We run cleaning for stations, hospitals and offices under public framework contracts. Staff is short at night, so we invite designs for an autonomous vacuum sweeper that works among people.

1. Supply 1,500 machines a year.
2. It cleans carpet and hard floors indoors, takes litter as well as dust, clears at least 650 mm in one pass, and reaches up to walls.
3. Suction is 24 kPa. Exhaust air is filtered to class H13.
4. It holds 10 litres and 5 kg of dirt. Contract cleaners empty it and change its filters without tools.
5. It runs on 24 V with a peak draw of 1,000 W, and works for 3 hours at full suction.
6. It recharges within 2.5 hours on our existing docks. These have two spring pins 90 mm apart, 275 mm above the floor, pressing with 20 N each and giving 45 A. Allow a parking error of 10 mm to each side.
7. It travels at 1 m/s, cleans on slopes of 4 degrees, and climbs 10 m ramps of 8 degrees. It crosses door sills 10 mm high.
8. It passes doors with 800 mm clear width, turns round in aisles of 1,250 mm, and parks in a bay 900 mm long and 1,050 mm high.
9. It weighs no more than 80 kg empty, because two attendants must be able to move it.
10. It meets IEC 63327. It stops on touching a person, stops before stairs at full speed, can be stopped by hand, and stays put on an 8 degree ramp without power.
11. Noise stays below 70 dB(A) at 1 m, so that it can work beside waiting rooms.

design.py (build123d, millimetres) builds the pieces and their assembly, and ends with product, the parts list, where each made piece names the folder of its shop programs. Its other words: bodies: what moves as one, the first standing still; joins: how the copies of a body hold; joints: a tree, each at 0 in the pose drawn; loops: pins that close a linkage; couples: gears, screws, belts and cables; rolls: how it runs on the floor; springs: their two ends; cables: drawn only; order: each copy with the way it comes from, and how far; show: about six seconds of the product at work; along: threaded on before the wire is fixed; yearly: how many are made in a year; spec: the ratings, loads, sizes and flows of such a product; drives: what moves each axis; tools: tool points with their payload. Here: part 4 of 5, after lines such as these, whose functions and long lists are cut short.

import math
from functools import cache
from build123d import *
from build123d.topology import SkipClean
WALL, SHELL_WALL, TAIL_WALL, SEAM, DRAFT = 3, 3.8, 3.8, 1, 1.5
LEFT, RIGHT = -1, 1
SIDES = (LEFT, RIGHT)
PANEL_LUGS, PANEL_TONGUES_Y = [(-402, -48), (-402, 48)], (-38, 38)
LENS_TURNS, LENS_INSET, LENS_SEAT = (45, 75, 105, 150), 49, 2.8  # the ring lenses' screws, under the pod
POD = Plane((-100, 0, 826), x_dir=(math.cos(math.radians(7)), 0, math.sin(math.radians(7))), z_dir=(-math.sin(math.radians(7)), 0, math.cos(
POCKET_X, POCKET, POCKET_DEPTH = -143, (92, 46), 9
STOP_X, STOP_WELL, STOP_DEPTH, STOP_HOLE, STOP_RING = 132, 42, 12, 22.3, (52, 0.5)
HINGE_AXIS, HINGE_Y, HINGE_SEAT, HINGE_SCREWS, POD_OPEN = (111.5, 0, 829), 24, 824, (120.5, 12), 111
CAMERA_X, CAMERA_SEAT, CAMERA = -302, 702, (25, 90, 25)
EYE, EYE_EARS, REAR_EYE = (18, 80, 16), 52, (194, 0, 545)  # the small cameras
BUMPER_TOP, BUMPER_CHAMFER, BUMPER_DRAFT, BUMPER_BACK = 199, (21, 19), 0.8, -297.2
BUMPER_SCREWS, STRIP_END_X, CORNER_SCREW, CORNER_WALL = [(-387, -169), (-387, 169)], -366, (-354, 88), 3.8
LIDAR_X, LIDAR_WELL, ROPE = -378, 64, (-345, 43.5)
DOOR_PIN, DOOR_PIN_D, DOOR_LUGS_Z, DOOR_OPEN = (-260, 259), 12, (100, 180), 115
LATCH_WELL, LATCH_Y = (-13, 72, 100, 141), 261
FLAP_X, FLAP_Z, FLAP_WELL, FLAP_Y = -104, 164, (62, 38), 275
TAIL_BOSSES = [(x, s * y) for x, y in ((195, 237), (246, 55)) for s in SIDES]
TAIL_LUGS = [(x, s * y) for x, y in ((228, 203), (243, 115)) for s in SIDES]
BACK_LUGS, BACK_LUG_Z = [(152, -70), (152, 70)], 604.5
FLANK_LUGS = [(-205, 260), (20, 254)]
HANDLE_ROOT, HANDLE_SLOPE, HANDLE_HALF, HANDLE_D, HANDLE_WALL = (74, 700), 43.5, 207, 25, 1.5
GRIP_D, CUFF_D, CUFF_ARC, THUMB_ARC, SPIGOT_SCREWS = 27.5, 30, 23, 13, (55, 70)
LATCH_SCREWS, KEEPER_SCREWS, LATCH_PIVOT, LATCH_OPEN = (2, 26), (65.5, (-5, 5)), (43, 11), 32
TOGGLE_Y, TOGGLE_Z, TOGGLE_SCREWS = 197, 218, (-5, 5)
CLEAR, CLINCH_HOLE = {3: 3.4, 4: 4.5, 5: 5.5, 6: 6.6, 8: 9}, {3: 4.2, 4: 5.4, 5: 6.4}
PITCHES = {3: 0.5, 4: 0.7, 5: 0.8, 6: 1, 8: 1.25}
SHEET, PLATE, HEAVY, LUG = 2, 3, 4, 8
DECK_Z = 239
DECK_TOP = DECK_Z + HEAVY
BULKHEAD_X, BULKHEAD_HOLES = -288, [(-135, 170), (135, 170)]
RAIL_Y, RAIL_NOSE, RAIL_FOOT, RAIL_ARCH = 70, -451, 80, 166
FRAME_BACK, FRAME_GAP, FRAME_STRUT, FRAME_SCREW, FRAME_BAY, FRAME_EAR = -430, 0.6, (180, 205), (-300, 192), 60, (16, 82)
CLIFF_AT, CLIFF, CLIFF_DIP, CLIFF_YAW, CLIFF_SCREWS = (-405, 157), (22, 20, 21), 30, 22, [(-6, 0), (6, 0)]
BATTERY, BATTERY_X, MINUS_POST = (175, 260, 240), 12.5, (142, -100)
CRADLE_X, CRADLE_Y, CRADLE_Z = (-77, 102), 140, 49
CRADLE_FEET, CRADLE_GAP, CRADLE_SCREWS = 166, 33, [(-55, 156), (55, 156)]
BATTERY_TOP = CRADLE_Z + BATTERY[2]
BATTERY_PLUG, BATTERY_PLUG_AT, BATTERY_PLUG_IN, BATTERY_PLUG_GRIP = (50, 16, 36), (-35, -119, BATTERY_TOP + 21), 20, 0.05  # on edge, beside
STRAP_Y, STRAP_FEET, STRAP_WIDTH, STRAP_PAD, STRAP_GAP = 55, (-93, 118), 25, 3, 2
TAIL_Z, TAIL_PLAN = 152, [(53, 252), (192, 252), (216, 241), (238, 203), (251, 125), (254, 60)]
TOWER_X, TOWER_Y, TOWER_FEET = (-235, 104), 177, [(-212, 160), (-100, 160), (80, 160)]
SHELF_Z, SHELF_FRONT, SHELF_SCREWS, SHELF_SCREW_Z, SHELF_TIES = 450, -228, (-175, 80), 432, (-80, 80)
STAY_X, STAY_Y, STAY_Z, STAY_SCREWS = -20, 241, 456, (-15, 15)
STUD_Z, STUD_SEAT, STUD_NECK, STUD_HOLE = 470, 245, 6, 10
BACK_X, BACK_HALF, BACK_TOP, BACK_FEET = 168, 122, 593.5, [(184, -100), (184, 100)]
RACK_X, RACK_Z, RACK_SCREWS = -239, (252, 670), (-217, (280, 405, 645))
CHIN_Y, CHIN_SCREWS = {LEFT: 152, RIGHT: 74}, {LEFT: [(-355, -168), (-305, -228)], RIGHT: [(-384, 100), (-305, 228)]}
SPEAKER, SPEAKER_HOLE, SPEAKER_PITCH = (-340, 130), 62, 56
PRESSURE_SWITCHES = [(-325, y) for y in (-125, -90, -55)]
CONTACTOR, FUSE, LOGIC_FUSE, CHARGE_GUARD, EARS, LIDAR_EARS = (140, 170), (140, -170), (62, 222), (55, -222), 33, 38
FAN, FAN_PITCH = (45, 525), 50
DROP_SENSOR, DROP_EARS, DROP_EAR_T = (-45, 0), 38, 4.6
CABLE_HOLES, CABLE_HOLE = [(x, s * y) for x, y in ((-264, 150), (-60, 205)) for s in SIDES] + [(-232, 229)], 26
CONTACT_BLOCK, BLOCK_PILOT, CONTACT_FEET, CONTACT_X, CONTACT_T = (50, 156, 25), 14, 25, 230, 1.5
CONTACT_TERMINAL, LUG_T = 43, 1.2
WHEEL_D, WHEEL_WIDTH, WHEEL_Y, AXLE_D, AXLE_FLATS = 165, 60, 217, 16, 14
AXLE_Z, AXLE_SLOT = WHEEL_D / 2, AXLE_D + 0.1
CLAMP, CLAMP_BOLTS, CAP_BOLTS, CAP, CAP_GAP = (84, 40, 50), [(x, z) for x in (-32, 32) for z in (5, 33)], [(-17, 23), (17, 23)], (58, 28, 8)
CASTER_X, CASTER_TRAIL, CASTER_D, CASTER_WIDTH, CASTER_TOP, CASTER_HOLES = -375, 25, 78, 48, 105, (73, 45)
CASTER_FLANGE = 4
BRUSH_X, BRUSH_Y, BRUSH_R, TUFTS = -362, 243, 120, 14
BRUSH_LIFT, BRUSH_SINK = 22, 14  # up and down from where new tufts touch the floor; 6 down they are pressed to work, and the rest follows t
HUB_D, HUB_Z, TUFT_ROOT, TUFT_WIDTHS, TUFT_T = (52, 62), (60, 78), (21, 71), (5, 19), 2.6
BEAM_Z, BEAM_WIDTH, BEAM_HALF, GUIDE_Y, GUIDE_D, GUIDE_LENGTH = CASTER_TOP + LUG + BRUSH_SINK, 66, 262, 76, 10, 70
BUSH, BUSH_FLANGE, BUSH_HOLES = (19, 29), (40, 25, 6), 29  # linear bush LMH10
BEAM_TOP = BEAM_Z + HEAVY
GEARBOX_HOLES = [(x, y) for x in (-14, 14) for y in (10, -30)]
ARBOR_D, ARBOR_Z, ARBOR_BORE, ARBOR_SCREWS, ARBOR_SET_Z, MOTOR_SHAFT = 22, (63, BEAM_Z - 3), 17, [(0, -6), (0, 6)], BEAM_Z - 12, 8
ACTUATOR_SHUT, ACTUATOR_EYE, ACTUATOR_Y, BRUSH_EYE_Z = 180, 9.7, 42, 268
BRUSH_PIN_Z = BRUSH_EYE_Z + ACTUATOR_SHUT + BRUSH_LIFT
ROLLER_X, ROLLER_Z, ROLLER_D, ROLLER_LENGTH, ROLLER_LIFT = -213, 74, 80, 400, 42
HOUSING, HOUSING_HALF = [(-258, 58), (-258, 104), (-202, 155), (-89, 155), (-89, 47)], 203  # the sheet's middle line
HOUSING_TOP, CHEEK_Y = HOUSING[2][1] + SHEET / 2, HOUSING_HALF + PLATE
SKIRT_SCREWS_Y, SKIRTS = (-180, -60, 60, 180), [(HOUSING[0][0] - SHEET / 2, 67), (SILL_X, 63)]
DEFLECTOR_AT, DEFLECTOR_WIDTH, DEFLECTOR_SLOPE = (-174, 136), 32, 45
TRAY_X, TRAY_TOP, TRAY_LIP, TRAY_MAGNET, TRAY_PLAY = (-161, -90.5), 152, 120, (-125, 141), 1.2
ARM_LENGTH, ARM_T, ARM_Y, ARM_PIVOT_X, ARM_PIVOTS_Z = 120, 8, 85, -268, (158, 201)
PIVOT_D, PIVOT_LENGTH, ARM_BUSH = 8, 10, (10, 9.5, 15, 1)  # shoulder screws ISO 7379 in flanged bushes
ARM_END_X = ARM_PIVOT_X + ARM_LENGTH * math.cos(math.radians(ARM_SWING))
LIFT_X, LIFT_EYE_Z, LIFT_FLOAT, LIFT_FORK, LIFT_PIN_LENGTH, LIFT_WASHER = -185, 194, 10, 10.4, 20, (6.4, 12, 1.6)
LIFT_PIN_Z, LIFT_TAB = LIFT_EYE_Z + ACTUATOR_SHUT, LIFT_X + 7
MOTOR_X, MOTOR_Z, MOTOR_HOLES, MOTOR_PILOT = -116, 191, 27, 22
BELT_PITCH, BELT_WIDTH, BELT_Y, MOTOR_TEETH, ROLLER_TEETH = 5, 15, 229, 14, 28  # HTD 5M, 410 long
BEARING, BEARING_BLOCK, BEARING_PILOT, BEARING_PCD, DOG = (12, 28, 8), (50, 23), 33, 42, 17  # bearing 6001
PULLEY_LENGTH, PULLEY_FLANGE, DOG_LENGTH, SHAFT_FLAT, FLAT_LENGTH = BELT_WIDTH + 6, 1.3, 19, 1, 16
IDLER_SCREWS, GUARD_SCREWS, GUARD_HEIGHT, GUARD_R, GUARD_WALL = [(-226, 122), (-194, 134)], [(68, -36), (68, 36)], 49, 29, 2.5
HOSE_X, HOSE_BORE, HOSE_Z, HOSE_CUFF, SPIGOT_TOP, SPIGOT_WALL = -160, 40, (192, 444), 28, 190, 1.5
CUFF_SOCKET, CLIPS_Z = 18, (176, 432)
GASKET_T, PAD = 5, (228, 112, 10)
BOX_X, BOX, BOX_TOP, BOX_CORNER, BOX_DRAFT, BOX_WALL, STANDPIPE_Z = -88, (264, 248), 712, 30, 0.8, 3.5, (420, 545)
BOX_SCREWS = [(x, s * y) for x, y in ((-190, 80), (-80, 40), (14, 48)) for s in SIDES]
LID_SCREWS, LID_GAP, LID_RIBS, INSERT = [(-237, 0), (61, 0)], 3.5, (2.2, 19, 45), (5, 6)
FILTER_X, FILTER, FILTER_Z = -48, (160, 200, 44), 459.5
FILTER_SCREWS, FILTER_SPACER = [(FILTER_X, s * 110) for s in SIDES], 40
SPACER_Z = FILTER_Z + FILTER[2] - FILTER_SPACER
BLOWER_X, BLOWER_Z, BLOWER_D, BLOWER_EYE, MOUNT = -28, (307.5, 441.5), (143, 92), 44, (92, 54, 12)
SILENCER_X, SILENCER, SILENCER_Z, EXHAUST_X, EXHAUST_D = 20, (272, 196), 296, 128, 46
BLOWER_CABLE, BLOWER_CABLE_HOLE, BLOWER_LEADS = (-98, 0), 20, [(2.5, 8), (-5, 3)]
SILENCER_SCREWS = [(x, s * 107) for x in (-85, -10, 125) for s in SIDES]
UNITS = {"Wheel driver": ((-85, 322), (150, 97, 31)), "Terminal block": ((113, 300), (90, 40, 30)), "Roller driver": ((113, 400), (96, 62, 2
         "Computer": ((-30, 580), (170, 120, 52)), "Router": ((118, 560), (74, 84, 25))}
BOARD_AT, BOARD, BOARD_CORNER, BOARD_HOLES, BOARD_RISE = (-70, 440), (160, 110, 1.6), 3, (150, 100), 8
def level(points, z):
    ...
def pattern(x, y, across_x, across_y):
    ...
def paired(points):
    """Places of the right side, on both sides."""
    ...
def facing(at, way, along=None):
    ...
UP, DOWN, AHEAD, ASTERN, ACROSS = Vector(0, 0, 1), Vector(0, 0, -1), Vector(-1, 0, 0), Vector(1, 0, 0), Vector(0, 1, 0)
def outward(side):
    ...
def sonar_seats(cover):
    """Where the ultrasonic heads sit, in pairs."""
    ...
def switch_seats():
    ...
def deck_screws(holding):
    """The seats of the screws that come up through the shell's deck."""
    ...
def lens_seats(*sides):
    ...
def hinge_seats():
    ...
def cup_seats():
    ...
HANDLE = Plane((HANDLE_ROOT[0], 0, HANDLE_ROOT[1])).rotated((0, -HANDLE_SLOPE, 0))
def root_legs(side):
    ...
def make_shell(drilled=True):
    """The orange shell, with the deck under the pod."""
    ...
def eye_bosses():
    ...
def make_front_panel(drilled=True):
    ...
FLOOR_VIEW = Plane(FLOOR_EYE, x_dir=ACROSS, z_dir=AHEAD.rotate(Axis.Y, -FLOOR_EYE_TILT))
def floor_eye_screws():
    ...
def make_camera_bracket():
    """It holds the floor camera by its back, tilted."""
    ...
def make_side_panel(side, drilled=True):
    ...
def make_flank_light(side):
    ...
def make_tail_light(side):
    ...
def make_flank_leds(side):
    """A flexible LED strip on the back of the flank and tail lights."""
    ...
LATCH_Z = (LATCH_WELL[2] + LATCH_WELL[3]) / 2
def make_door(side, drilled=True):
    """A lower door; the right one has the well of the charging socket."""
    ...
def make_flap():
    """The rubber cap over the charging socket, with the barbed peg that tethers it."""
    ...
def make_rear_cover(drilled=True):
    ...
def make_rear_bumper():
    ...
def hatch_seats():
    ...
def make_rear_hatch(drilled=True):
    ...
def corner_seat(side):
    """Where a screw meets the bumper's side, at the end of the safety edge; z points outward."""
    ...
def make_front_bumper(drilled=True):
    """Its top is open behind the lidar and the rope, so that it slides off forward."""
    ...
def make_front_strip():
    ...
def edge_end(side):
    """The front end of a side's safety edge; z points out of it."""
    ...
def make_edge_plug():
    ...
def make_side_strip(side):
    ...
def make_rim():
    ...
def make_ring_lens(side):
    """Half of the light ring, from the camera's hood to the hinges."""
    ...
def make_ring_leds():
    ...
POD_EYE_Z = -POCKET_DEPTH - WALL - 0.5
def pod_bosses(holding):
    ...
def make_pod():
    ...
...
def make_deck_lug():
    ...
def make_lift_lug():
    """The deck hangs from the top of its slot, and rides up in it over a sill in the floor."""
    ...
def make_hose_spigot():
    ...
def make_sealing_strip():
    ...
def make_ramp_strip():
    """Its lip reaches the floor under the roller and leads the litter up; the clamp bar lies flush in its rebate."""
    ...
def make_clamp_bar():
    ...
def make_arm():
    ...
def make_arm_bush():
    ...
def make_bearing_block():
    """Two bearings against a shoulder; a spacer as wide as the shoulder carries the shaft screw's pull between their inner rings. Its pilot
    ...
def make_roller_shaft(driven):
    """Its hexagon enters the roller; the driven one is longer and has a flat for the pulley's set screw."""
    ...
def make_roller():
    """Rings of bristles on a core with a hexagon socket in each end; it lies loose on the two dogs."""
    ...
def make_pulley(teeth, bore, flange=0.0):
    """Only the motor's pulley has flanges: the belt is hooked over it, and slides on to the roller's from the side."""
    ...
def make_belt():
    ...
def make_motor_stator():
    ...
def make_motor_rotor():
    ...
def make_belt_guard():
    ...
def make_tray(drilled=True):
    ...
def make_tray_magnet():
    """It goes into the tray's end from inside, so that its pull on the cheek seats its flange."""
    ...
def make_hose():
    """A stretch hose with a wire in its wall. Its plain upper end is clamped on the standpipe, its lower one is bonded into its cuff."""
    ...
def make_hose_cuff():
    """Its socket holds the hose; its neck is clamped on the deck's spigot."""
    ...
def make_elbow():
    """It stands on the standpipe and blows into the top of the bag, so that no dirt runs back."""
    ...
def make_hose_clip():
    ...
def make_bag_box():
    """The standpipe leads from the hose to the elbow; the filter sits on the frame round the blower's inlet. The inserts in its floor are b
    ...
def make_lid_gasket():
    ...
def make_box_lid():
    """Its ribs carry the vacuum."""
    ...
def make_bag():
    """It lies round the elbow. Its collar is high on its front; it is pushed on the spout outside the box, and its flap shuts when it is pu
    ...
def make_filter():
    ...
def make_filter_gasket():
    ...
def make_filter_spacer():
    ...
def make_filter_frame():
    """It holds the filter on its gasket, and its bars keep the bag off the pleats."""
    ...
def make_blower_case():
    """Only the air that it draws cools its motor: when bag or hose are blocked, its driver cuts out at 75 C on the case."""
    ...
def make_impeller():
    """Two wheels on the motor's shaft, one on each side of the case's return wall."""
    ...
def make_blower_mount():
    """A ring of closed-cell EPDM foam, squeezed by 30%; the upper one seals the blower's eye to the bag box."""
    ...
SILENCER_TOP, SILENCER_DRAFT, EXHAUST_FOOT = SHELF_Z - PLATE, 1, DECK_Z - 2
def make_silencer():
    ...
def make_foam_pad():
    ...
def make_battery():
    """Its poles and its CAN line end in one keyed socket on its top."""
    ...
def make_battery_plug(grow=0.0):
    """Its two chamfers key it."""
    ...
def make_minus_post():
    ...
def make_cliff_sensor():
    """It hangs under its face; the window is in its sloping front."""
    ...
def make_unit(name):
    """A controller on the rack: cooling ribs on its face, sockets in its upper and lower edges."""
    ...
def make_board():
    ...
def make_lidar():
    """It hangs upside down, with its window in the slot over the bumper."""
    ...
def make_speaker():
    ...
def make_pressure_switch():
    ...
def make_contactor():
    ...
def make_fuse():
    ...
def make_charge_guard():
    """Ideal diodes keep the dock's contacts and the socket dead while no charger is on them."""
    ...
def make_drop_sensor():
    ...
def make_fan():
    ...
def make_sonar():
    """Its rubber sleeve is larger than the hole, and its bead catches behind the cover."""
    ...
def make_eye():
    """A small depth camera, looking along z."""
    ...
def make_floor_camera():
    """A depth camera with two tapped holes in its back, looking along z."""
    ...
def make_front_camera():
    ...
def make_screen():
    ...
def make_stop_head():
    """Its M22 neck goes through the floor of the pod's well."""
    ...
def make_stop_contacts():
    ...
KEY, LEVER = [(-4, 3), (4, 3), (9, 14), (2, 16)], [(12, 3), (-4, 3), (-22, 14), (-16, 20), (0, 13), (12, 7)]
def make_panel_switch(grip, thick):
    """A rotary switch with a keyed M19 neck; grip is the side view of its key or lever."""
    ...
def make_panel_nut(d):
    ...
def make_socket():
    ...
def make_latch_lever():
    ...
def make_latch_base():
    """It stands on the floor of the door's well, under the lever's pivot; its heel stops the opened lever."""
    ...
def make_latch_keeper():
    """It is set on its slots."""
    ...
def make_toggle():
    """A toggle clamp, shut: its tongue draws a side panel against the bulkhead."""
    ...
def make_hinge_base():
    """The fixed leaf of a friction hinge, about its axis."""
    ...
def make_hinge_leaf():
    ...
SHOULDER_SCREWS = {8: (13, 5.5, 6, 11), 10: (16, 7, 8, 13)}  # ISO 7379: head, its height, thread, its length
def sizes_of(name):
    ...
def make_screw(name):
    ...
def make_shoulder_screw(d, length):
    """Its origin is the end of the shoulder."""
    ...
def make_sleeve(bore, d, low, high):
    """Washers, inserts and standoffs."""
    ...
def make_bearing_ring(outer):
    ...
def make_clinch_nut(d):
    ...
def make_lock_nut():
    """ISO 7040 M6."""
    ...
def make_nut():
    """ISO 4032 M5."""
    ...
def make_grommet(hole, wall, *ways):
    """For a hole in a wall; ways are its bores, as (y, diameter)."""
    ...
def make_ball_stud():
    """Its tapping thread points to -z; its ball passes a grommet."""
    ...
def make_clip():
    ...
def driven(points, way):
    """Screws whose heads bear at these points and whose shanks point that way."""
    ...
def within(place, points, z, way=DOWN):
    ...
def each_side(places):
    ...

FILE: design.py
def latch_place(side):
    return facing((LATCH_PIVOT[0], side * (LATCH_Y + LATCH_PIVOT[1]), LATCH_Z), outward(side), ASTERN)


def wheel_place(side):
    return facing((0, side * WHEEL_Y, AXLE_Z), outward(side), ASTERN)


def clamp_place(side):
    return sided((0, side * CRADLE_Y, AXLE_Z), side)


def brush_place(side, z=0):
    return sided((BRUSH_X, side * BRUSH_Y, z), side)


def arm_place(side, z, y):
    return facing((ARM_PIVOT_X, side * y, z), outward(side), (ARM_END_X - ARM_PIVOT_X, 0, ROLLER_LIFT / 2))

def on_rack(y, z, rise=0):
    return facing((RACK_X - rise, y, z), AHEAD, -ACROSS)


def pad_place(side):
    lean, z = math.radians(SILENCER_DRAFT), SILENCER_TOP - 4 - PAD[1] / 2
    return facing((SILENCER_X, side * (SILENCER[1] / 2 - WALL + (z - SILENCER_Z - WALL) * math.tan(lean)), z), (0, -side * math.cos(lean), math.sin(lean)), ASTERN)


ARMS = [(side, z) for side in SIDES for z in ARM_PIVOTS_Z]
BUSH_Y = ARM_Y + (PIVOT_LENGTH - ARM_BUSH[1]) / 2
MOTOR = facing((MOTOR_X, HOUSING_HALF, MOTOR_Z), ACROSS, BELT.x_dir)
PULLEY = bearing_place(RIGHT) * Pos(0, 0, BEARING_BLOCK[1])
PINION = MOTOR * Pos(0, 0, BEARING_BLOCK[1])
BEARINGS = [bearing_place(side) * Pos(0, 0, z) for side in SIDES for z in (0, BEARING_BLOCK[1] - BEARING[2])]
SHAFT_ENDS = [bearing_place(LEFT) * Pos(0, 0, BEARING_BLOCK[1]), PULLEY * Pos(0, 0, PULLEY_LENGTH)]
EYES = [facing(REAR_EYE, ASTERN, ACROSS), POD.location * facing((POCKET_X, 0, POD_EYE_Z), UP, ACROSS)]
STOP = POD.location * Pos(STOP_X, 0, -STOP_DEPTH)
SOCKET = facing((FLAP_X + 4, FLAP_Y, FLAP_Z), ACROSS)
SONARS = [p.location for cover in ("front", LEFT, RIGHT, "rear") for p in sonar_seats(cover)]
HINGES = [Pos(HINGE_AXIS[0], side * HINGE_Y, HINGE_AXIS[2]) for side in SIDES]
LIFT_PIN = facing((LIFT_X, ACTUATOR_Y + LIFT_PIN_LENGTH / 2, LIFT_EYE_Z), -ACROSS)
INSERTS = [Pos(p) for p in level(LID_SCREWS, BOX_TOP) + level(FILTER_SCREWS, SPACER_Z)] + [facing(p, DOWN) for p in level(BOX_SCREWS, SHELF_Z)]
WASHER_T = 1.2
SCREWS = {
    "Caster screw, thread lock": ("ISO4762 M8x12", driven(level(caster_screws(), CASTER_TOP - CASTER_FLANGE), UP)),
    "Axle block screw, thread lock": ("ISO7380 M8x20", each_side(lambda s: driven(clamp_screws(s), outward(s)))),
    "Axle cap screw, thread lock": ("ISO4762 M8x25", each_side(lambda s: within(clamp_place(s), CAP_BOLTS, -AXLE_FLATS / 2 - CAP[2], UP))),
    "Bush screw, thread lock": ("ISO4762 M4x10", driven(level(bush_screws(), BEAM_TOP + BUSH_FLANGE[2]), DOWN)),
    "Gearbox screw, thread lock": ("ISO7380 M4x10", driven(level(gearbox_screws(), BEAM_Z), UP)),
    "Arbor set screw, thread lock": ("ISO4026 M4x8", each_side(lambda s: within(brush_place(s), [(MOTOR_SHAFT / 2 - 1 + 8, 0)], ARBOR_SET_Z, AHEAD))),
    "Brush screw, thread lock": ("ISO4762 M4x12", each_side(lambda s: within(brush_place(s), ARBOR_SCREWS, HUB_Z[0], UP))),
    "Brush actuator screw, thread lock": ("ISO4762 M8x20", driven([(ROPE[0], ROPE[1] - ACTUATOR_EYE / 2, BRUSH_PIN_Z)], ACROSS)),
    "Bracket screw": ("ISO7380 M5x10", driven([(BULKHEAD_X - HEAVY, y, z) for y, z in bracket_screws()], ASTERN)),
    "Bumper screw": ("ISO7380 M4x8", driven(level(BUMPER_SCREWS, BUMPER_TOP), DOWN)),
    "Corner screw": ("ISO7380 M4x8", [corner_seat(s).location for s in SIDES]),
    "Frame screw, thread lock": ("ISO7380 M6x12", driven(level(paired([FRAME_SCREW]), CASTER_TOP - PLATE), UP)),
    "Cliff sensor screw, nylon patch": ("ISO7380 M3x8", each_side(lambda s: within(cliff_place(s), CLIFF_SCREWS, PLATE))),
    "Toggle screw": ("ISO7380 M3x6", driven([(BULKHEAD_X - 2, y, z) for y, z in toggle_screws()], ASTERN)),
    "Floor screw": ("ISO4762 M4x8", driven(level(lidar_screws() + speaker_screws() + switchgear_screws(), DECK_TOP + 3), DOWN)),
    "Chin screw": ("ISO7380 M4x6", driven(level(CHIN_SCREWS[LEFT] + CHIN_SCREWS[RIGHT], DECK_Z - SHEET), UP)),
    "Drop sensor screw": ("ISO7380 M3x8", driven(level(ear_screws(DROP_SENSOR, DROP_EARS), CRADLE_Z - HEAVY - DROP_EAR_T), UP)),
    "Battery screw": ("ISO4762 M5x10", driven(level(paired(CRADLE_SCREWS), CRADLE_Z - HEAVY), UP)),
    "Strap screw": ("ISO4762 M5x8", driven(level(strap_screws(), DECK_TOP + SHEET), DOWN)),
    "Tower screw": ("ISO4762 M5x8", driven(level(paired(TOWER_FEET), DECK_TOP + SHEET), DOWN)),
    "Back plate screw": ("ISO4762 M5x8", driven(level(BACK_FEET, DECK_TOP + SHEET), DOWN)),
    "Shelf screw": ("ISO7380 M4x8", each_side(lambda s: driven([(x, s * TOWER_Y, SHELF_SCREW_Z) for x in SHELF_SCREWS], outward(-s)))),
    "Shelf tie screw": ("ISO7380 M4x8", driven(shelf_ties(), AHEAD)),
    "Stay screw": ("ISO7380 M4x10", each_side(lambda s: driven([(x, s * (TOWER_Y + SHEET), z) for x, z in stay_screws()], outward(-s)))),
    "Rack screw": ("ISO7380 M4x6", each_side(lambda s: driven([(RACK_SCREWS[0], s * (TOWER_Y + SHEET), z) for z in RACK_SCREWS[1]], outward(-s)))),
    "Unit screw, thread lock": ("ISO4762 M4x8", driven([p + AHEAD * 2 for p in unit_screws()], ASTERN)),
    "Board screw": ("ISO7380 M3x6", driven([p + AHEAD * (BOARD_RISE - SHEET + BOARD[2]) for p in board_screws()], ASTERN)),
    "Fan screw": ("ISO4762 M4x30", driven([(x, TOWER_Y + 25, z) for x, z in fan_screws()], -ACROSS)),
    "Contact block screw": ("TAPPING 3.5x13", driven([p + AHEAD * SHEET for p in block_screws()], ASTERN)),
    "Contact screw": ("TAPPING 3.5x13", driven([p + ASTERN * CONTACT_T for p in contact_screws()], AHEAD)),
    "Terminal screw": ("ISO7380 M5x12", each_side(lambda s: within(terminal_place(s), [(0, 0)], -CONTACT_T, UP))),
    "Box screw": ("ISO7380 M4x8", driven(level(BOX_SCREWS, SHELF_Z - PLATE), UP)),
    "Filter screw": ("DIN653 M4x8 knurled thumb screw", driven(level(FILTER_SCREWS, FILTER_Z + FILTER[2] + SHEET), DOWN)),
    "Silencer screw": ("ISO4762 M3x6", driven(level(SILENCER_SCREWS, SILENCER_TOP - WALL), UP)),
    "Lid screw": ("DIN653 M4x12 knurled thumb screw", driven(level(LID_SCREWS, BOX_TOP + LID_GAP + WALL), DOWN)),
    "Shell screw": ("ISO4762 M5x10", driven([p + UP * WALL for p in cup_seats()], DOWN)),
    "Rim screw": ("TAPPING 3.5x16", driven(deck_screws("rim"), UP)),
    "Lens screw": ("TAPPING 2.9x13", driven([p + UP * LENS_SEAT for p in lens_seats(*SIDES)], DOWN)),
    "Hood screw": ("TAPPING 3.5x16", driven(deck_screws("hood"), UP)),
    "Front camera screw": ("ISO4762 M3x16", driven(deck_screws("camera"), UP)),
    "Hinge screw": ("TAPPING 3.5x13", driven([p + UP * 2.5 for p in hinge_seats()], DOWN)),
    "Pod screw": ("TAPPING 2.9x9.5", [POD.location * Pos(0, 0, -2) * place for place in driven(pod_bosses("screen") + pod_bosses("hinge"), UP)]),
    "Camera screw": ("TAPPING 2.9x9.5", [place for eye in EYES for place in within(eye, [(-EYE_EARS, 0), (EYE_EARS, 0)], -2, UP)] + driven([p + ASTERN * SHEET for p in eye_bosses()], AHEAD)),
    "Floor camera screw": ("ISO7380 M3x6", driven(floor_eye_screws(), FLOOR_VIEW.z_dir)),
    "Front panel screw": ("ISO7380 M4x8", driven(level(PANEL_LUGS, DECK_Z - 2.6), UP)),
    "Side panel screw": ("ISO7380 M4x8", driven(level(paired(FLANK_LUGS), DECK_Z - 2.6), UP)),
    "Rear cover screw": ("TAPPING 3.5x13", driven(level(BACK_LUGS, BACK_TOP - SHEET), UP)),
    "Rear foot screw": ("TAPPING 3.5x13", driven(level(TAIL_BOSSES, TAIL_Z), UP)),
    "Rear bumper screw": ("ISO7380 M4x8", driven(level(TAIL_LUGS, TAIL_Z - 2.6), UP)),
    "Hatch screw": ("ISO4762 M4x8", driven([p + ASTERN * WALL for p in hatch_seats()], AHEAD)),
    "Root screw": ("ISO4762 M8x16", each_side(lambda s: driven([p - outward(s) * SHEET for p in root_legs(s)], outward(s)))),
    "Handle screw": ("ISO7380 M5x16", within(HANDLE.location, paired([(u, HANDLE_HALF) for u in SPIGOT_SCREWS]), HANDLE_D / 2)),
    "Door pin screw, thread lock": ("ISO4762 M6x16", driven(level(paired([DOOR_PIN]), DECK_TOP), DOWN)),
    "Latch screw": ("ISO7380 M3x8", each_side(lambda s: driven([(x, s * (LATCH_Y - WALL), LATCH_Z) for x in LATCH_SCREWS], outward(s)))),
    "Keeper screw": ("ISO7380 M3x12", each_side(lambda s: driven([p + outward(s) * (LATCH_PIVOT[1] - 2) for p in keeper_screws(s)], outward(-s)))),
    "Strip screw, thread lock": ("ISO7380 M3x8", [place for x, z in SKIRTS for place in driven(skirt_screws(x - 2 * SHEET, z), ASTERN)]),
    "Bearing block screw, thread lock": ("ISO7380 M4x10", each_side(lambda s: driven(bearing_screws(s), outward(s)))),
    "Shaft screw, thread lock": ("ISO7380 M5x10", [end * Pos(0, 0, WASHER_T) for end in SHAFT_ENDS]),
    "Pulley set screw, thread lock": ("ISO4026 M4x10", within(PULLEY, [(BEARING[0] / 2 - SHAFT_FLAT + 10, 0)], PULLEY_LENGTH / 2, AHEAD)),
    "Pinion set screw, thread lock": ("ISO4026 M4x4", within(PINION, [(MOTOR_SHAFT / 2 - 0.5 + 4, 0)], PULLEY_LENGTH / 2, AHEAD)),
    "Motor screw, thread lock": ("ISO7380 M4x10", driven(motor_screws(CHEEK_Y), -ACROSS)),
    "Guard screw, nylon patch": ("ISO7380 M3x6", driven(on_belt(GUARD_SCREWS, CHEEK_Y + WALL), -ACROSS)),
    "Idler screw": ("DIN653 M5x8 knurled thumb screw with locking patch", driven([(x, -CHEEK_Y - PLATE, z) for x, z in IDLER_SCREWS], ACROSS)),
}
# Threads in thin sheet are clinch nuts: the piece that holds them, their screws, and how far the nuts lie from the screws' heads.
NUTS = [
    ("Main plate", "Strap screw", SHEET + HEAVY), ("Main plate", "Tower screw", SHEET + HEAVY), ("Main plate", "Back plate screw", SHEET + HEAVY), ("Bulkhead", "Bracket screw", HEAVY + PLATE),
    ("Left cradle side", "Battery screw", 2 * HEAVY, 1, 2), ("Right cradle side", "Battery screw", 2 * HEAVY, 3, 4), ("Tail plate", "Rear bumper screw", 2.6 + PLATE),
    ("Left tower side", "Shell screw", WALL + SHEET, 1, 2), ("Right tower side", "Shell screw", WALL + SHEET, 3, 4),
    ("Left tower side", "Rack screw", 2 * SHEET, 1, 2, 3), ("Right tower side", "Rack screw", 2 * SHEET, 4, 5, 6), ("Right tower side", "Fan screw", 25 + SHEET),
    ("Shelf", "Shelf screw", SHEET + PLATE), ("Shelf", "Stay screw", 2 * SHEET + PLATE), ("Shelf", "Shelf tie screw", SHEET + PLATE), ("Back plate", "Hatch screw", WALL + SHEET),
    ("Rack", "Unit screw, thread lock", 2 + SHEET), ("Roller housing", "Strip screw, thread lock", 3 * SHEET, 1, 2, 3, 4), ("Left cheek", "Idler screw", 2 * PLATE),
]


@cache
def clinch_nuts(d):
    """The nuts of one size, as (piece, place)."""
    return [(piece, place * Pos(0, 0, -grip) * Rot(180, 0, 0)) for piece, name, grip, *some in NUTS if sizes_of(SCREWS[name][0])[1] == d
            for k, place in enumerate(SCREWS[name][1], 1) if k in some or not some]


def screws(name):
    size, places = SCREWS[name]
    return [place * make_screw(size) for place in places]


if __name__ == "__main__":
    cradle_end, pivot_lug, bumper_bracket, strap, stay, contact, door_pin, clip = (
        make_cradle_end(), make_pivot_lug(), make_bumper_bracket(), make_strap(), make_stay(), make_contact(), make_door_pin(), make_clip())
    axle_block, axle_cap, hub_stator, hub_rotor, tyre = make_axle_block(), make_axle_cap(), make_hub_stator(), make_hub_rotor(), make_tyre()
    linear_bush, gearbox, gearbox_shaft, arbor, brush_hub, actuator_rod = make_linear_bush(), make_gearbox(), make_gearbox_shaft(), make_arbor(), make_brush_hub(), make_actuator_rod()
    deck_lug, arm, arm_bush, bearing_block, clamp_bar = make_deck_lug(), make_arm(), make_arm_bush(), make_bearing_block(), make_clamp_bar()
    hose_clip, blower_mount, foam_pad, pressure_switch, sonar, eye = make_hose_clip(), make_blower_mount(), make_foam_pad(), make_pressure_switch(), make_sonar(), make_eye()
    latch_base, latch_lever, latch_keeper, toggle, hinge_base, hinge_leaf = make_latch_base(), make_latch_lever(), make_latch_keeper(), make_toggle(), make_hinge_base(), make_hinge_leaf()
    handle_spigot, switch_nut, rail, lift_lug, fuse, ball_stud = make_handle_spigot(), make_panel_nut(19), make_rail(), make_lift_lug(), make_fuse(), make_ball_stud()
    cliff_sensor, cable_lug, nut, wheel_brake, brake_disc, edge_plug = make_cliff_sensor(), make_cable_lug(), make_nut(), make_wheel_brake(), make_brake_disc(), make_edge_plug()
    assembly = Compound(children=[
        Pos() * make_main_plate(),  # Main plate-1
        Pos() * make_bulkhead(),  # Bulkhead-1
        *[Pos(*at, DECK_Z) * make_grommet(CABLE_HOLE, HEAVY, (0, CABLE_HOLE - 3)) for at in CABLE_HOLES],  # Plate grommet
        *[facing((BULKHEAD_X, y, z), ASTERN) * make_grommet(CABLE_HOLE, PLATE, (0, CABLE_HOLE - 3)) for y, z in BULKHEAD_HOLES],  # Bulkhead grommet
        *[Pos(0, y, 0) * rail for y in (HEAVY - RAIL_Y, RAIL_Y)],  # Rail
        Pos() * make_cradle_side(LEFT),  # Left cradle side-1
        Pos() * make_cradle_side(RIGHT),  # Right cradle side-1
        Pos() * make_battery_floor(),  # Battery floor-1
        *[Pos(x, 0, 0) * cradle_end for x in (CRADLE_X[0] - PLATE, CRADLE_X[1])],  # Cradle end
        Pos() * make_caster_bracket(),  # Caster bracket-1
        Pos() * make_tail_plate(),  # Tail plate-1
        *[Pos(0, y, 0) * pivot_lug for y in (LUG - ARM_Y, ARM_Y)],  # Pivot lug
        POSTS[0] * make_post(BRUSH_PIN_Z, 8),  # Brush post-1
        POSTS[1] * make_post(LIFT_PIN_Z, 6),  # Deck post-1
        *[Pos(0, y, 0) * bumper_bracket for _, y in BUMPER_SCREWS],  # Bumper bracket
        Pos() * make_bumper_frame(),  # Bumper frame-1
        *[cliff_place(s) * cliff_sensor for s in SIDES],  # Cliff sensor
        Pos() * make_chin(LEFT),  # Left chin-1
        Pos() * make_chin(RIGHT),  # Right chin-1
        Pos(BATTERY_X, 0, CRADLE_Z) * make_battery(),  # Battery-1
        Pos(*BATTERY_PLUG_AT) * make_battery_plug(),  # Battery plug-1
        Pos(*MINUS_POST, DECK_TOP) * make_minus_post(),  # Minus post-1
        *[Pos(BATTERY_X, s * STRAP_Y, BATTERY_TOP) * make_battery_pad() for s in SIDES],  # Battery pad
        *[Pos(0, s * STRAP_Y, 0) * strap for s in SIDES],  # Battery strap
        Pos() * make_tower_side(LEFT),  # Left tower side-1
        Pos() * make_tower_side(RIGHT),  # Right tower side-1
        Pos() * make_shelf(),  # Shelf-1
        *[sided((STAY_X, 0, 0), s) * stay for s in SIDES],  # Panel stay
        *[facing((STAY_X, s * STAY_Y, STUD_Z), outward(-s)) * make_grommet(STUD_HOLE, SHEET, (0, STUD_NECK)) for s in SIDES],  # Stay grommet
        *[facing((STAY_X, s * STUD_SEAT, STUD_Z), outward(-s)) * ball_stud for s in SIDES],  # Panel stud
        Pos() * make_back_plate(),  # Back plate-1
        Pos() * make_contact_block(),  # Contact block-1
        *[contact_place(s) * contact for s in SIDES],  # Charge contact
        *[terminal_place(s) * cable_lug for s in SIDES],  # Cable lug
        *[terminal_place(s) * Pos(0, 0, LUG_T) * make_sleeve(5.3, 11, 0, WASHER_T) for s in SIDES],  # Terminal washer
        *[terminal_place(s) * Pos(0, 0, LUG_T + WASHER_T) * nut for s in SIDES],  # Terminal nut
        Pos() * make_rack(),  # Rack-1
        *[facing(p + ASTERN * SHEET, AHEAD) * make_sleeve(3, CLINCH_HOLE[3], 0, BOARD_RISE) for p in board_screws()],  # Standoff
        on_rack(*BOARD_AT, BOARD_RISE - SHEET) * make_board(),  # Control board-1
        on_rack(*UNITS["Wheel driver"][0]) * make_unit("Wheel driver"),  # Wheel driver-1
        on_rack(*UNITS["Terminal block"][0]) * make_unit("Terminal block"),  # Terminal block-1
        on_rack(*UNITS["Roller driver"][0]) * make_unit("Roller driver"),  # Roller driver-1
        on_rack(*UNITS["Computer"][0]) * make_unit("Computer"),  # Computer-1
        on_rack(*UNITS["Router"][0]) * make_unit("Router"),  # Router-1
        facing((LIDAR_X, 0, DECK_TOP), UP, ACROSS) * make_lidar(),  # Lidar-1
        Pos(*SPEAKER, DECK_TOP) * make_speaker(),  # Speaker-1
        *[Pos(*at, DECK_TOP) * pressure_switch for at in PRESSURE_SWITCHES],  # Pressure switch
        facing((*CONTACTOR, DECK_TOP), UP, ACROSS) * make_contactor(),  # Contactor-1
        facing((*FUSE, DECK_TOP), UP, ACROSS) * fuse,  # Main fuse-1
        Pos(*LOGIC_FUSE, DECK_TOP) * fuse,  # Logic fuse-1
        Pos(*CHARGE_GUARD, DECK_TOP) * make_charge_guard(),  # Charge guard-1
        facing((*DROP_SENSOR, CRADLE_Z - HEAVY), DOWN, ACROSS) * make_drop_sensor(),  # Drop sensor-1
        facing((FAN[0], TOWER_Y, FAN[1]), ACROSS, ASTERN) * make_fan(),  # Cooling fan-1
        *[clamp_place(s) * axle_block for s in SIDES],  # Axle block
        *[clamp_place(s) * axle_cap for s in SIDES],  # Axle cap
        *[wheel_place(s) * hub_stator for s in SIDES],  # Hub stator
        *[wheel_place(s) * hub_rotor for s in SIDES],  # Hub rotor
        *[wheel_place(s) * tyre for s in SIDES],  # Tyre
        *[wheel_place(s) * wheel_brake for s in SIDES],  # Wheel brake
        *[wheel_place(s) * brake_disc for s in SIDES],  # Brake disc
        Pos(CASTER_X, 0, 0) * make_caster_plate(),  # Caster plate-1
        Pos(CASTER_X, 0, 0) * make_caster_fork(),  # Caster fork-1
        facing((CASTER_X + CASTER_TRAIL, 0, CASTER_D / 2), ACROSS) * make_caster_wheel(),  # Caster wheel-1
        Pos() * make_brush_beam(),  # Brush beam-1
        *[Pos(*at, BEAM_TOP) * linear_bush for at in guide_places()],  # Linear bush
        *[Pos(*at, CASTER_TOP + LUG) * make_shoulder_screw(GUIDE_D, GUIDE_LENGTH) for at in guide_places()],  # Guide pin, thread lock
        Pos(*ROPE, BEAM_TOP) * make_rope_eye(),  # Rope eye, thread lock-1
        *[brush_place(s, BEAM_TOP) * gearbox for s in SIDES],  # Brush gearmotor
        *[brush_place(s, BEAM_TOP) * gearbox_shaft for s in SIDES],  # Brush shaft
        *[brush_place(s) * arbor for s in SIDES],  # Brush arbor
        *[brush_place(s) * brush_hub for s in SIDES],  # Brush hub
        *[brush_place(s) * make_bristles() for s in SIDES],  # Bristles
        Pos(*ROPE, BRUSH_PIN_Z) * make_actuator_case(BRUSH_LIFT + BRUSH_SINK),  # Brush actuator-1
        Pos(*ROPE, BRUSH_PIN_Z - BRUSH_LIFT) * actuator_rod,  # Brush actuator rod-1

        Pos() * make_housing(),  # Roller housing-1
        Pos() * make_sill(),  # Sill-1
        Pos() * make_cheek(LEFT),  # Left cheek-1
        Pos() * make_cheek(RIGHT),  # Right cheek-1
        *[Pos(0, y, 0) * deck_lug for y in (LUG - ARM_Y, ARM_Y)],  # Deck lug
        *[Pos(0, ACTUATOR_Y + y, 0) * lift_lug for y in (-LIFT_FORK / 2, LIFT_FORK / 2 + HEAVY)],  # Lift lug
        Pos(HOSE_X, 0, HOUSING_TOP) * make_hose_spigot(),  # Hose spigot-1
        Pos(DEFLECTOR_AT[0], 0, DEFLECTOR_AT[1]) * Rot(0, -DEFLECTOR_SLOPE, 0) * make_deflector(),  # Deflector-1
        Pos(SKIRTS[0][0], 0, SKIRTS[0][1]) * make_sealing_strip(),  # Sealing strip-1
        Pos(SKIRTS[1][0], 0, SKIRTS[1][1]) * make_ramp_strip(),  # Ramp strip-1
        *[Pos(x - SHEET, 0, z) * clamp_bar for x, z in SKIRTS],  # Clamp bar
        *[arm_place(s, z, BUSH_Y + ARM_BUSH[3] + ARM_T / 2) * arm for s, z in ARMS],  # Arm
        *[arm_place(s, z, BUSH_Y) * Pos(u, 0, 0) * arm_bush for s, z in ARMS for u in (0, ARM_LENGTH)],  # Arm bush
        *[arm_place(s, z, ARM_Y) * make_shoulder_screw(PIVOT_D, PIVOT_LENGTH) for s, z in ARMS],  # Arm pivot, thread lock
        *[arm_place(s, z, ARM_Y) * Pos(ARM_LENGTH, 0, 0) * make_shoulder_screw(PIVOT_D, PIVOT_LENGTH) for s, z in ARMS],  # Deck pivot, thread lock
        facing((LIFT_X, ACTUATOR_Y + PIVOT_LENGTH / 2, LIFT_PIN_Z), -ACROSS) * make_shoulder_screw(PIVOT_D, PIVOT_LENGTH),  # Actuator pin, thread lock-1
        LIFT_PIN * make_shoulder_screw(PIVOT_D, LIFT_PIN_LENGTH),  # Lift pin-1
        LIFT_PIN * Pos(0, 0, -LIFT_WASHER[2]) * make_sleeve(*LIFT_WASHER[:2], 0, LIFT_WASHER[2]),  # Lift washer-1
        LIFT_PIN * Pos(0, 0, -LIFT_WASHER[2]) * Rot(180, 0, 0) * make_lock_nut(),  # Lift nut-1
        Pos(LIFT_X, ACTUATOR_Y, LIFT_PIN_Z) * make_actuator_case(ROLLER_LIFT),  # Deck actuator-1
        Pos(LIFT_X, ACTUATOR_Y, LIFT_PIN_Z) * actuator_rod,  # Deck actuator rod-1
        Pos() * make_idler_plate(),  # Idler plate-1
        *[bearing_place(s) * bearing_block for s in SIDES],  # Bearing block
        *[place * make_bearing_ring(True) for place in BEARINGS],  # Bearing outer ring
        *[place * make_bearing_ring(False) for place in BEARINGS],  # Bearing inner ring
        *[bearing_place(s) * make_sleeve(BEARING[0] + 0.1, 16, BEARING[2], BEARING_BLOCK[1] - BEARING[2]) for s in SIDES],  # Bearing spacer
        bearing_place(LEFT) * make_roller_shaft(False),  # Idler shaft-1
        bearing_place(RIGHT) * make_roller_shaft(True),  # Drive shaft-1
        *[end * make_sleeve(5.3, 15, 0, WASHER_T) for end in SHAFT_ENDS],  # Shaft washer
        facing((ROLLER_X, 0, ROLLER_Z), ACROSS, UP) * make_roller(),  # Roller brush-1
        PULLEY * make_pulley(ROLLER_TEETH, BEARING[0]),  # Roller pulley-1
        PINION * make_pulley(MOTOR_TEETH, MOTOR_SHAFT, PULLEY_FLANGE),  # Motor pulley-1
        BELT.offset(BELT_Y).location * make_belt(),  # Belt-1
        MOTOR * make_motor_stator(),  # Roller motor-1
        MOTOR * make_motor_rotor(),  # Roller motor rotor-1
        BELT.offset(CHEEK_Y).location * make_belt_guard(),  # Belt guard-1
        Pos() * make_tray(),  # Debris tray-1
        facing((TRAY_MAGNET[0], HOUSING_HALF, TRAY_MAGNET[1]), -ACROSS) * make_tray_magnet(),  # Tray magnet-1
        Pos(HOSE_X, 0, HOSE_Z[0]) * make_hose(),  # Suction hose-1
        Pos(HOSE_X, 0, HOSE_Z[0]) * make_hose_cuff(),  # Hose cuff-1
        *[Pos(HOSE_X, 0, z) * Rot(0, 0, -90) * hose_clip for z in CLIPS_Z],  # Hose clip
        Pos() * make_bag_box(),  # Bag box-1
        *[place * make_sleeve(4, INSERT[0], -INSERT[1], 0) for place in INSERTS],  # Box insert
        Pos() * make_lid_gasket(),  # Lid gasket-1
        Pos() * make_box_lid(),  # Box lid-1
        Pos() * make_elbow(),  # Bag elbow-1
        Pos() * make_bag(),  # Dust bag-1
        Pos(FILTER_X, 0, FILTER_Z) * make_filter(),  # HEPA filter-1
        Pos(FILTER_X, 0, FILTER_Z) * make_filter_gasket(),  # Filter gasket-1
        *[Pos(*at, SPACER_Z) * make_filter_spacer() for at in FILTER_SCREWS],  # Filter spacer
        Pos() * make_filter_frame(),  # Filter frame-1
        Pos(BLOWER_X, 0, 0) * make_blower_case(),  # Blower-1
        Pos(BLOWER_X, 0, 0) * make_impeller(),  # Impeller-1
        *[Pos(BLOWER_X, 0, z) * blower_mount for z in (SILENCER_Z + WALL, SHELF_Z - MOUNT[2])],  # Blower mount
        Pos() * make_silencer(),  # Silencer-1
        Pos(*BLOWER_CABLE, SILENCER_Z) * make_grommet(BLOWER_CABLE_HOLE + 1.2, WALL, *BLOWER_LEADS),  # Silencer grommet-1
        *[pad_place(s) * foam_pad for s in SIDES],  # Foam pad
        Pos() * make_shell(),  # Shell-1
        Pos() * make_front_panel(),  # Front panel-1
        Pos() * make_side_panel(LEFT),  # Left panel-1
        Pos() * make_side_panel(RIGHT),  # Right panel-1
        Pos() * make_flank_light(LEFT),  # Left flank lens-1
        Pos() * make_flank_light(RIGHT),  # Right flank lens-1
        Pos() * make_tail_light(LEFT),  # Left tail lens-1
        Pos() * make_tail_light(RIGHT),  # Right tail lens-1
        Pos() * make_flank_leds(LEFT),  # Left LED strip-1
        Pos() * make_flank_leds(RIGHT),  # Right LED strip-1
        *[facing((BULKHEAD_X, s * TOGGLE_Y, TOGGLE_Z), AHEAD, outward(s)) * toggle for s in SIDES],  # Panel clamp
        Pos() * make_door(LEFT),  # Left door-1
        Pos() * make_door(RIGHT),  # Right door-1
        *[Pos(*at, 0) * door_pin for at in paired([DOOR_PIN])],  # Door pin
        *[Pos(*at, 0) * make_sleeve(*DOOR_WASHER[:2], DOOR_PIN_TOP, DECK_Z) for at in paired([DOOR_PIN])],  # Door washer
        *[Pos(*at, z + 0.05) * Rot(0, 0, 90 * s) * clip for s, at in zip(SIDES, paired([DOOR_PIN])) for z in DOOR_CLIPS_Z],  # Door clip
        *[latch_place(s) * latch_base for s in SIDES],  # Latch base
        *[latch_place(s) * latch_lever for s in SIDES],  # Latch lever
        *[latch_place(s) * latch_keeper for s in SIDES],  # Latch keeper
        SOCKET * make_socket(),  # Charge socket-1
        SOCKET * Pos(0, 0, -WALL - 3) * make_panel_nut(22),  # Socket nut-1
        facing((FLAP_X, FLAP_Y, FLAP_Z), ACROSS, ASTERN) * make_flap(),  # Socket flap-1
        Pos() * make_rear_cover(),  # Rear cover-1
        Pos() * make_rear_bumper(),  # Rear bumper-1
        Pos() * make_rear_hatch(),  # Rear hatch-1
        switch_seats()[0].location * make_panel_switch(KEY, 12),  # Key switch-1
        switch_seats()[1].location * make_panel_switch(LEVER, 9),  # Main switch-1
        *[p.offset(-WALL - 3.1).location * switch_nut for p in switch_seats()],  # Switch nut
        Pos() * make_front_bumper(),  # Front bumper-1
        Pos() * make_front_strip(),  # Front safety edge-1
        Pos() * make_side_strip(LEFT),  # Left safety edge-1
        Pos() * make_side_strip(RIGHT),  # Right safety edge-1
        *[edge_end(s).location * edge_plug for s in SIDES],  # Edge plug
        *[place * sonar for place in SONARS],  # Sonar
        *[place * eye for place in EYES],  # Small camera
        FLOOR_VIEW.location * make_floor_camera(),  # Floor camera-1
        Pos() * make_camera_bracket(),  # Camera bracket-1
        Pos() * make_rim(),  # Rim-1
        Pos() * make_ring_lens(LEFT),  # Left ring lens-1
        Pos() * make_ring_lens(RIGHT),  # Right ring lens-1
        Pos() * make_ring_leds(),  # Ring LED strip-1
        Pos() * make_camera_hood(),  # Camera hood-1
        Pos(CAMERA_X, 0, CAMERA_SEAT) * make_front_camera(),  # Front camera-1
        POD.location * make_pod(),  # Pod-1
        POD.location * make_screen(),  # Touchscreen-1
        STOP * make_sleeve(STOP_WELL, STOP_RING[0], STOP_DEPTH, STOP_DEPTH + STOP_RING[1]),  # Stop ring-1
        STOP * make_stop_head(),  # Stop button-1
        STOP * Pos(0, 0, -WALL) * make_stop_contacts(),  # Stop contacts-1
        *[place * hinge_base for place in HINGES],  # Hinge base
        *[place * Location((0, 0, 0), POD.location.orientation) * hinge_leaf for place in HINGES],  # Hinge leaf
        Pos() * make_handle_root(LEFT),  # Left handle root-1
        Pos() * make_handle_root(RIGHT),  # Right handle root-1
        *[facing(root_mouth(s), HANDLE.x_dir, HANDLE.z_dir) * handle_spigot for s in SIDES],  # Handle spigot
        HANDLE.location * make_handle(),  # Handle-1
        HANDLE.location * make_grip(),  # Grip-1
        *[place * make_clinch_nut(3) for _, place in clinch_nuts(3)],  # Clinch nut M3
        *[place * make_clinch_nut(4) for _, place in clinch_nuts(4)],  # Clinch nut M4
        *[place * make_clinch_nut(5) for _, place in clinch_nuts(5)],  # Clinch nut M5
        *screws("Caster screw, thread lock"),  # Caster screw, thread lock
        *screws("Axle block screw, thread lock"),  # Axle block screw, thread lock
        *screws("Axle cap screw, thread lock"),  # Axle cap screw, thread lock
        *screws("Bush screw, thread lock"),  # Bush screw, thread lock
        *screws("Gearbox screw, thread lock"),  # Gearbox screw, thread lock
        *screws("Arbor set screw, thread lock"),  # Arbor set screw, thread lock
        *screws("Brush screw, thread lock"),  # Brush screw, thread lock
        *screws("Brush actuator screw, thread lock"),  # Brush actuator screw, thread lock
        *screws("Bracket screw"),  # Bracket screw
        *screws("Bumper screw"),  # Bumper screw
        *screws("Corner screw"),  # Corner screw
        *screws("Frame screw, thread lock"),  # Frame screw, thread lock
        *screws("Cliff sensor screw, nylon patch"),  # Cliff sensor screw, nylon patch
        *screws("Toggle screw"),  # Toggle screw
        *screws("Floor screw"),  # Floor screw
        *screws("Chin screw"),  # Chin screw
        *screws("Drop sensor screw"),  # Drop sensor screw
        *screws("Battery screw"),  # Battery screw
        *screws("Strap screw"),  # Strap screw
        *screws("Tower screw"),  # Tower screw
        *screws("Back plate screw"),  # Back plate screw
        *screws("Shelf screw"),  # Shelf screw
        *screws("Shelf tie screw"),  # Shelf tie screw
        *screws("Stay screw"),  # Stay screw
        *screws("Rack screw"),  # Rack screw
        *screws("Unit screw, thread lock"),  # Unit screw, thread lock
        *screws("Board screw"),  # Board screw
        *screws("Fan screw"),  # Fan screw
        *screws("Contact block screw"),  # Contact block screw
        *screws("Contact screw"),  # Contact screw
        *screws("Terminal screw"),  # Terminal screw
        *screws("Box screw"),  # Box screw
        *screws("Filter screw"),  # Filter screw
        *screws("Silencer screw"),  # Silencer screw
        *screws("Lid screw"),  # Lid screw
        *screws("Shell screw"),  # Shell screw
        *screws("Rim screw"),  # Rim screw
        *screws("Lens screw"),  # Lens screw
        *screws("Hood screw"),  # Hood screw
        *screws("Front camera screw"),  # Front camera screw
        *screws("Hinge screw"),  # Hinge screw
        *screws("Pod screw"),  # Pod screw
        *screws("Camera screw"),  # Camera screw
        *screws("Floor camera screw"),  # Floor camera screw
        *screws("Front panel screw"),  # Front panel screw
        *screws("Side panel screw"),  # Side panel screw
        *screws("Rear cover screw"),  # Rear cover screw
        *screws("Rear foot screw"),  # Rear foot screw
        *screws("Rear bumper screw"),  # Rear bumper screw
        *screws("Hatch screw"),  # Hatch screw
        *screws("Root screw"),  # Root screw
        *screws("Handle screw"),  # Handle screw
        *screws("Door pin screw, thread lock"),  # Door pin screw, thread lock
        *screws("Latch screw"),  # Latch screw
        *screws("Keeper screw"),  # Keeper screw
        *screws("Strip screw, thread lock"),  # Strip screw, thread lock
        *screws("Bearing block screw, thread lock"),  # Bearing block screw, thread lock
        *screws("Shaft screw, thread lock"),  # Shaft screw, thread lock
        *screws("Pulley set screw, thread lock"),  # Pulley set screw, thread lock
        *screws("Pinion set screw, thread lock"),  # Pinion set screw, thread lock
        *screws("Motor screw, thread lock"),  # Motor screw, thread lock
        *screws("Guard screw, nylon patch"),  # Guard screw, nylon patch
        *screws("Idler screw"),  # Idler screw
    ])

# ---------------------------------------------------------------- the product
ORANGE, GREY, RED, PALE = "#f08a14 plastic", "#3a3a3c plastic", "#e02818 plastic", "#d8dad8 plastic"
STEEL, COATED, PLATED, BLACK = "mild steel S235", "#26262a paint", "zinc steel", "black plastic"
MADE = {
    (STEEL, COATED): ["Main plate", "Bulkhead", "Rail", "Left cradle side", "Right cradle side", "Cradle end", "Caster bracket", "Tail plate", "Pivot lug", "Brush post", "Deck post", "Bumper bracket", "Bumper frame",
                      "Brush beam", "Roller housing", "Sill", "Deflector", "Left cheek", "Right cheek", "Deck lug", "Lift lug", "Hose spigot", "Clamp bar", "Handle"],
    (STEEL, PLATED): ["Battery floor", "Battery strap", "Left tower side", "Right tower side", "Shelf", "Panel stay", "Back plate", "Arm", "Axle cap", "Idler plate", "Filter frame"],
    ("free-cutting steel 11SMnPb30", PLATED): ["Door pin", "Idler shaft", "Drive shaft"],
    ("aluminium 5052-H32", "aluminium"): ["Rack", "Camera bracket"],
    ("aluminium 5052-H32", ORANGE.replace("plastic", "paint")): ["Left chin", "Right chin"],
    ("aluminium 6061-T6", "aluminium"): ["Axle block", "Brush arbor", "Bearing block", "Handle spigot"],
    ("aluminium A356", COATED): ["Left handle root", "Right handle root"],
    ("copper", "nickel"): ["Charge contact"],
    ("acetal (POM)", BLACK): ["Contact block"],
    ("PP", ORANGE): ["Shell"],
    ("ABS", ORANGE): ["Front panel"],
    ("PP", GREY): ["Rim"],
    ("ABS", GREY): ["Left panel", "Right panel", "Left door", "Right door", "Rear cover", "Rear bumper", "Rear hatch", "Front bumper", "Pod", "Camera hood"],
    ("ABS", BLACK): ["Belt guard", "Box lid", "Silencer"],
    ("PA6-GF30", BLACK): ["Bag box"],
    ("PP", BLACK): ["Debris tray"],
    ("PC", RED): ["Left flank lens", "Right flank lens", "Left tail lens", "Right tail lens", "Left ring lens", "Right ring lens"],
    ("rubber EPDM", "#2c2c2e rubber"): ["Socket flap"],
    ("rubber NBR", "#b01848 rubber"): ["Sealing strip", "Ramp strip"],
    ("foam", "dark grey foam"): ["Lid gasket", "Foam pad", "Battery pad", "Blower mount"],
    ("FR4", "green"): ["Control board"],
}


def thread(d, start, way, depth, male=False, pitch=None):
    return {"male": male, "d": d, "pitch": pitch or PITCHES[d], "from": list(Vector(start)), "to": list(Vector(start) + Vector(way) * depth)}


def bought(name, material, finish, grams, *threads, **words):
    return {"bought": name, "material": material, "finish": finish, "grams": grams, **({"threads": list(threads)} if threads else {}), **words}


def shoulder_screw(d, length, grams):
    _, _, size, reach = SHOULDER_SCREWS[d]
    return bought(f"shoulder screw ISO 7379 {d} x {length}", "steel", "blackened steel", grams, thread(size, (0, 0, 0), DOWN, reach, True))


def fastener(name, size):
    kind, d, length = sizes_of(size)
    if kind == "DIN653":
        return bought(size, "steel", PLATED, 2 * d, thread(int(d), (0, 0, 0), DOWN, length, True))
    return {"bought": size, "finish": "blackened steel" if name in ("Handle screw", "Hatch screw", "Strip screw, thread lock") else PLATED}


HUB_MOTOR, CASTER, SIDE_BRUSH = "brushless hub motor 24 V 150 W with Hall sensors, encoder and 8 N m spring brake", "swivel castor 78 mm, polyurethane", "side brush 240 mm"
GEARMOTOR, ROLLER_MOTOR = "DC motor with worm gear 24 V 20 W, 120 rpm", "brushless motor 24 V 200 W 2500 rpm with Hall sensors"
CARTRIDGE, HOSE = "HEPA filter cartridge H13 with gasket", "wire-reinforced stretch hose 40 mm with a bonded cuff"
BRUSH_ACTUATOR, DECK_ACTUATOR = (f"self-locking linear actuator 24 V, {stroke} mm, with end switches and position feedback" for stroke in (BRUSH_LIFT + BRUSH_SINK, ROLLER_LIFT))
BLOWER, LATCH, HINGE, STOP_BUTTON = "two-stage brushless suction motor 24 V 560 W, 24 kPa, with impeller, driver and thermal cut-out", "lever latch with spring", "torque hinge 2.5 N m", "emergency stop button 22 mm, two break contacts"
BOUGHT = {
    "Plate grommet": bought("open rubber grommet for a 26 mm hole in 4 mm", "rubber EPDM", "black rubber", 3),
    "Bulkhead grommet": bought("open rubber grommet for a 26 mm hole in 3 mm", "rubber EPDM", "black rubber", 2),
    "Silencer grommet": bought("two-way sealing grommet for a 20 mm hole", "rubber EPDM", "black rubber", 3),
    "Stay grommet": bought("rubber grommet for a 10 mm hole, bore 6", "rubber EPDM", "black rubber", 1),
    "Panel stud": bought("ball stud with tapping thread 3.5", "steel", PLATED, 5, thread(3.5, (0, 0, 0), DOWN, 11, True, -1.575)),
    "Battery": bought("LiFePO4 battery 24 V 100 Ah with protection board and thermistor", "steel", "#2a4a78 paint", 19500),
    "Battery plug": bought("keyed battery plug 120 A with signal pins", "PC", "grey plastic", 60),
    "Minus post": bought("insulated distribution post 100 A", "PA6", BLACK, 40, thread(4, (0, 0, 0), DOWN, 3.5, True)),
    "Cable lug": bought("crimp lug M5 for 10 mm2", "copper", "nickel", 3),
    "Terminal washer": bought("conical spring washer DIN 6796 M5", "steel", PLATED, 1),
    "Terminal nut": {"bought": "ISO4032 M5"},
    "Wheel driver": bought("dual brushless servo driver 24 V 2 x 30 A, CAN, with safe torque off", "aluminium", COATED, 420),
    "Terminal block": bought("power distribution terminal block 80 A with branch fuses", "PA6", "grey plastic", 140),
    "Roller driver": bought("brushless motor driver 24 V 20 A", "aluminium", COATED, 200),
    "Computer": bought("fanless computer 24 V 30 W", "aluminium", "aluminium", 1150),
    "Router": bought("4G and Wi-Fi router 24 V 5 W", "aluminium", COATED, 140),
    "Lidar": bought("2D lidar 24 V 4 W, Ethernet", "PC", BLACK, 250),
    "Speaker": bought("loudspeaker 8 ohm 5 W", "steel", BLACK, 110),
    "Pressure switch": bought("air-wave pressure switch 24 V", "PA6", "grey plastic", 18, thread(4, (0, 0, 0), DOWN, 3, True)),
    "Contactor": bought("contactor 24 V 80 A", "PA6", BLACK, 210),
    "Main fuse": bought("bolt-down fuse 60 A in its holder", "PA6", BLACK, 60),
    "Logic fuse": bought("bolt-down fuse 15 A in its holder", "PA6", BLACK, 60),
    "Charge guard": bought("dual ideal-diode charge module 24 V with a 60 A and a 30 A fuse", "aluminium", COATED, 110),
    "Drop sensor": bought("drop sensor and RFID reader 24 V 1 W", "ABS", BLACK, 45),
    "Cliff sensor": bought("time-of-flight cliff sensor 24 V 0.5 W", "ABS", BLACK, 15, *(thread(3, p, DOWN, 7) for p in level(CLIFF_SCREWS, 0))),
    "Cooling fan": bought("fan 60 x 25, 24 V 2 W", "PBT-GF30", BLACK, 60),
    "Hub stator": bought(HUB_MOTOR, "steel", "steel", 1600),
    "Hub rotor": bought(HUB_MOTOR, "aluminium", "aluminium", 1500),
    "Tyre": bought(HUB_MOTOR, "rubber", "#77766f rubber", 400),
    "Wheel brake": bought(HUB_MOTOR, "steel", "steel", 320),
    "Brake disc": bought(HUB_MOTOR, "steel", "steel", 40),
    "Caster plate": bought(CASTER, "steel", PLATED, 220),
    "Caster fork": bought(CASTER, "steel", PLATED, 280),
    "Caster wheel": bought(CASTER, "polyurethane", "#2f6296 plastic", 240),
    "Linear bush": bought("flanged linear ball bush LMH10UU", "steel", "steel", 52),
    "Guide pin, thread lock": shoulder_screw(GUIDE_D, GUIDE_LENGTH, 56),
    "Rope eye, thread lock": bought("eye bolt M4", "steel", PLATED, 5, thread(4, (0, 0, 0), DOWN, HEAVY, True)),
    "Brush gearmotor": bought(GEARMOTOR, "zinc", PLATED, 330, *(thread(4, p, UP, 9) for p in level(GEARBOX_HOLES, 0))),
    "Brush shaft": bought(GEARMOTOR, "steel", "steel", 35),
    "Brush hub": bought(SIDE_BRUSH, "PA6", PALE, 40),
    "Bristles": bought(SIDE_BRUSH, "nylon bristles", "#18181a plastic", 40),
    "Brush actuator": bought(BRUSH_ACTUATOR, "aluminium", "aluminium", 300),
    "Brush actuator rod": bought(BRUSH_ACTUATOR, "stainless steel 304", "stainless steel", 90),
    "Deck actuator": bought(DECK_ACTUATOR, "aluminium", "aluminium", 320),
    "Deck actuator rod": bought(DECK_ACTUATOR, "stainless steel 304", "stainless steel", 90),
    "Arm bush": bought("flanged plain bush 8 x 10 x 9.5", "acetal (POM)", "dark grey plastic", 1),
    "Arm pivot, thread lock": shoulder_screw(PIVOT_D, PIVOT_LENGTH, 11),
    "Deck pivot, thread lock": shoulder_screw(PIVOT_D, PIVOT_LENGTH, 11),
    "Actuator pin, thread lock": shoulder_screw(PIVOT_D, PIVOT_LENGTH, 11),
    "Lift pin": shoulder_screw(PIVOT_D, LIFT_PIN_LENGTH, 15),
    "Lift washer": {"bought": "ISO7089 M6"},
    "Lift nut": {"bought": "ISO7040 M6"},
    "Bearing outer ring": {"bought": "BEARING 6001 2RS"},
    "Bearing inner ring": {"bought": "BEARING 6001 2RS"},
    "Bearing spacer": bought("ground spacer ring 12 x 16 x 7", "steel", "steel", 5),
    "Shaft washer": bought("washer DIN 9021 M5", "steel", PLATED, 2),
    "Roller brush": bought(f"roller brush {ROLLER_D} x {ROLLER_LENGTH}", "PP", "#1f56a8 plastic", 540),
    "Roller pulley": bought("toothed pulley HTD 5M, 28 teeth, without flanges", "aluminium", "aluminium", 68, thread(4, (BEARING[0] / 2, 0, PULLEY_LENGTH / 2), ASTERN, 15.6)),
    "Motor pulley": bought("toothed pulley HTD 5M, 14 teeth", "steel", "steel", 40, thread(4, (MOTOR_SHAFT / 2, 0, PULLEY_LENGTH / 2), ASTERN, 6.5)),
    "Belt": bought("toothed belt HTD 410-5M-15", "rubber", "black rubber", 26),
    "Roller motor": bought(ROLLER_MOTOR, "steel", COATED, 950, *(thread(4, p, DOWN, 9) for p in level(pattern(0, 0, MOTOR_HOLES, MOTOR_HOLES), 0))),
    "Roller motor rotor": bought(ROLLER_MOTOR, "steel", "steel", 300),
    "Tray magnet": bought("stepped disc magnet 12 / 15", "steel", "nickel", 4),
    "Suction hose": bought(HOSE, "TPU", "grey rubber", 110),
    "Hose cuff": bought(HOSE, "TPU", "grey rubber", 18),
    "Hose clip": bought("worm-drive hose clip 32-50", "stainless steel 304", "stainless steel", 18),
    "Box insert": {"bought": "INSERT M4x6"},
    "Bag elbow": bought("rubber elbow 90 degrees, 40 mm", "rubber EPDM", "black rubber", 90),
    "Dust bag": bought("fleece filter bag 12 l with a self-closing collar", "fabric", "white fabric", 60),
    "HEPA filter": bought(CARTRIDGE, "filter paper", "white plastic", 255),
    "Filter gasket": bought(CARTRIDGE, "foam", "dark grey foam", 5),
    "Filter spacer": bought("hexagon spacer M4 x 40", "brass", "nickel", 12, thread(4, (0, 0, 0), DOWN, INSERT[1], True), thread(4, (0, 0, FILTER_SPACER), DOWN, 10)),
    "Blower": bought(BLOWER, "steel", PLATED, 1350),
    "Impeller": bought(BLOWER, "aluminium", "aluminium", 350),
    "Left LED strip": bought("flexible LED strip 24 V 5 W, red", "TPU", "white rubber", 12),
    "Right LED strip": bought("flexible LED strip 24 V 5 W, red", "TPU", "white rubber", 12),
    "Ring LED strip": bought("flexible LED ring 24 V 10 W, red", "TPU", "white rubber", 24),
    "Panel clamp": bought("toggle clamp", "steel", COATED, 30),
    "Door clip": {"bought": "DIN6799 10"},
    "Door washer": bought("washer DIN 6340 M6", "steel", PLATED, 5),
    "Latch base": bought(LATCH, "zinc", COATED, 35, *(thread(3, (x - LATCH_PIVOT[0], 0, -LATCH_PIVOT[1]), UP, 5.7) for x in LATCH_SCREWS)),
    "Latch lever": bought(LATCH, "zinc", COATED, 35),
    "Latch keeper": bought("latch keeper", "zinc", COATED, 14),
    "Charge socket": bought("charging socket 30 A, M22", "zinc", "nickel", 25, thread(22, (0, 0, 0), DOWN, 14, True, 1)),
    "Socket nut": bought("panel nut M22x1", "brass", "nickel", 5, thread(22, (0, 0, 0), UP, 3, pitch=1)),
    "Key switch": bought("ignition key switch 24 V 15 A, M19", "zinc", BLACK, 35, thread(19, (0, 0, 0), DOWN, 12, True, 1)),
    "Main switch": bought("battery isolator switch 24 V 100 A, M19", "PA6", BLACK, 70, thread(19, (0, 0, 0), DOWN, 12, True, 1)),
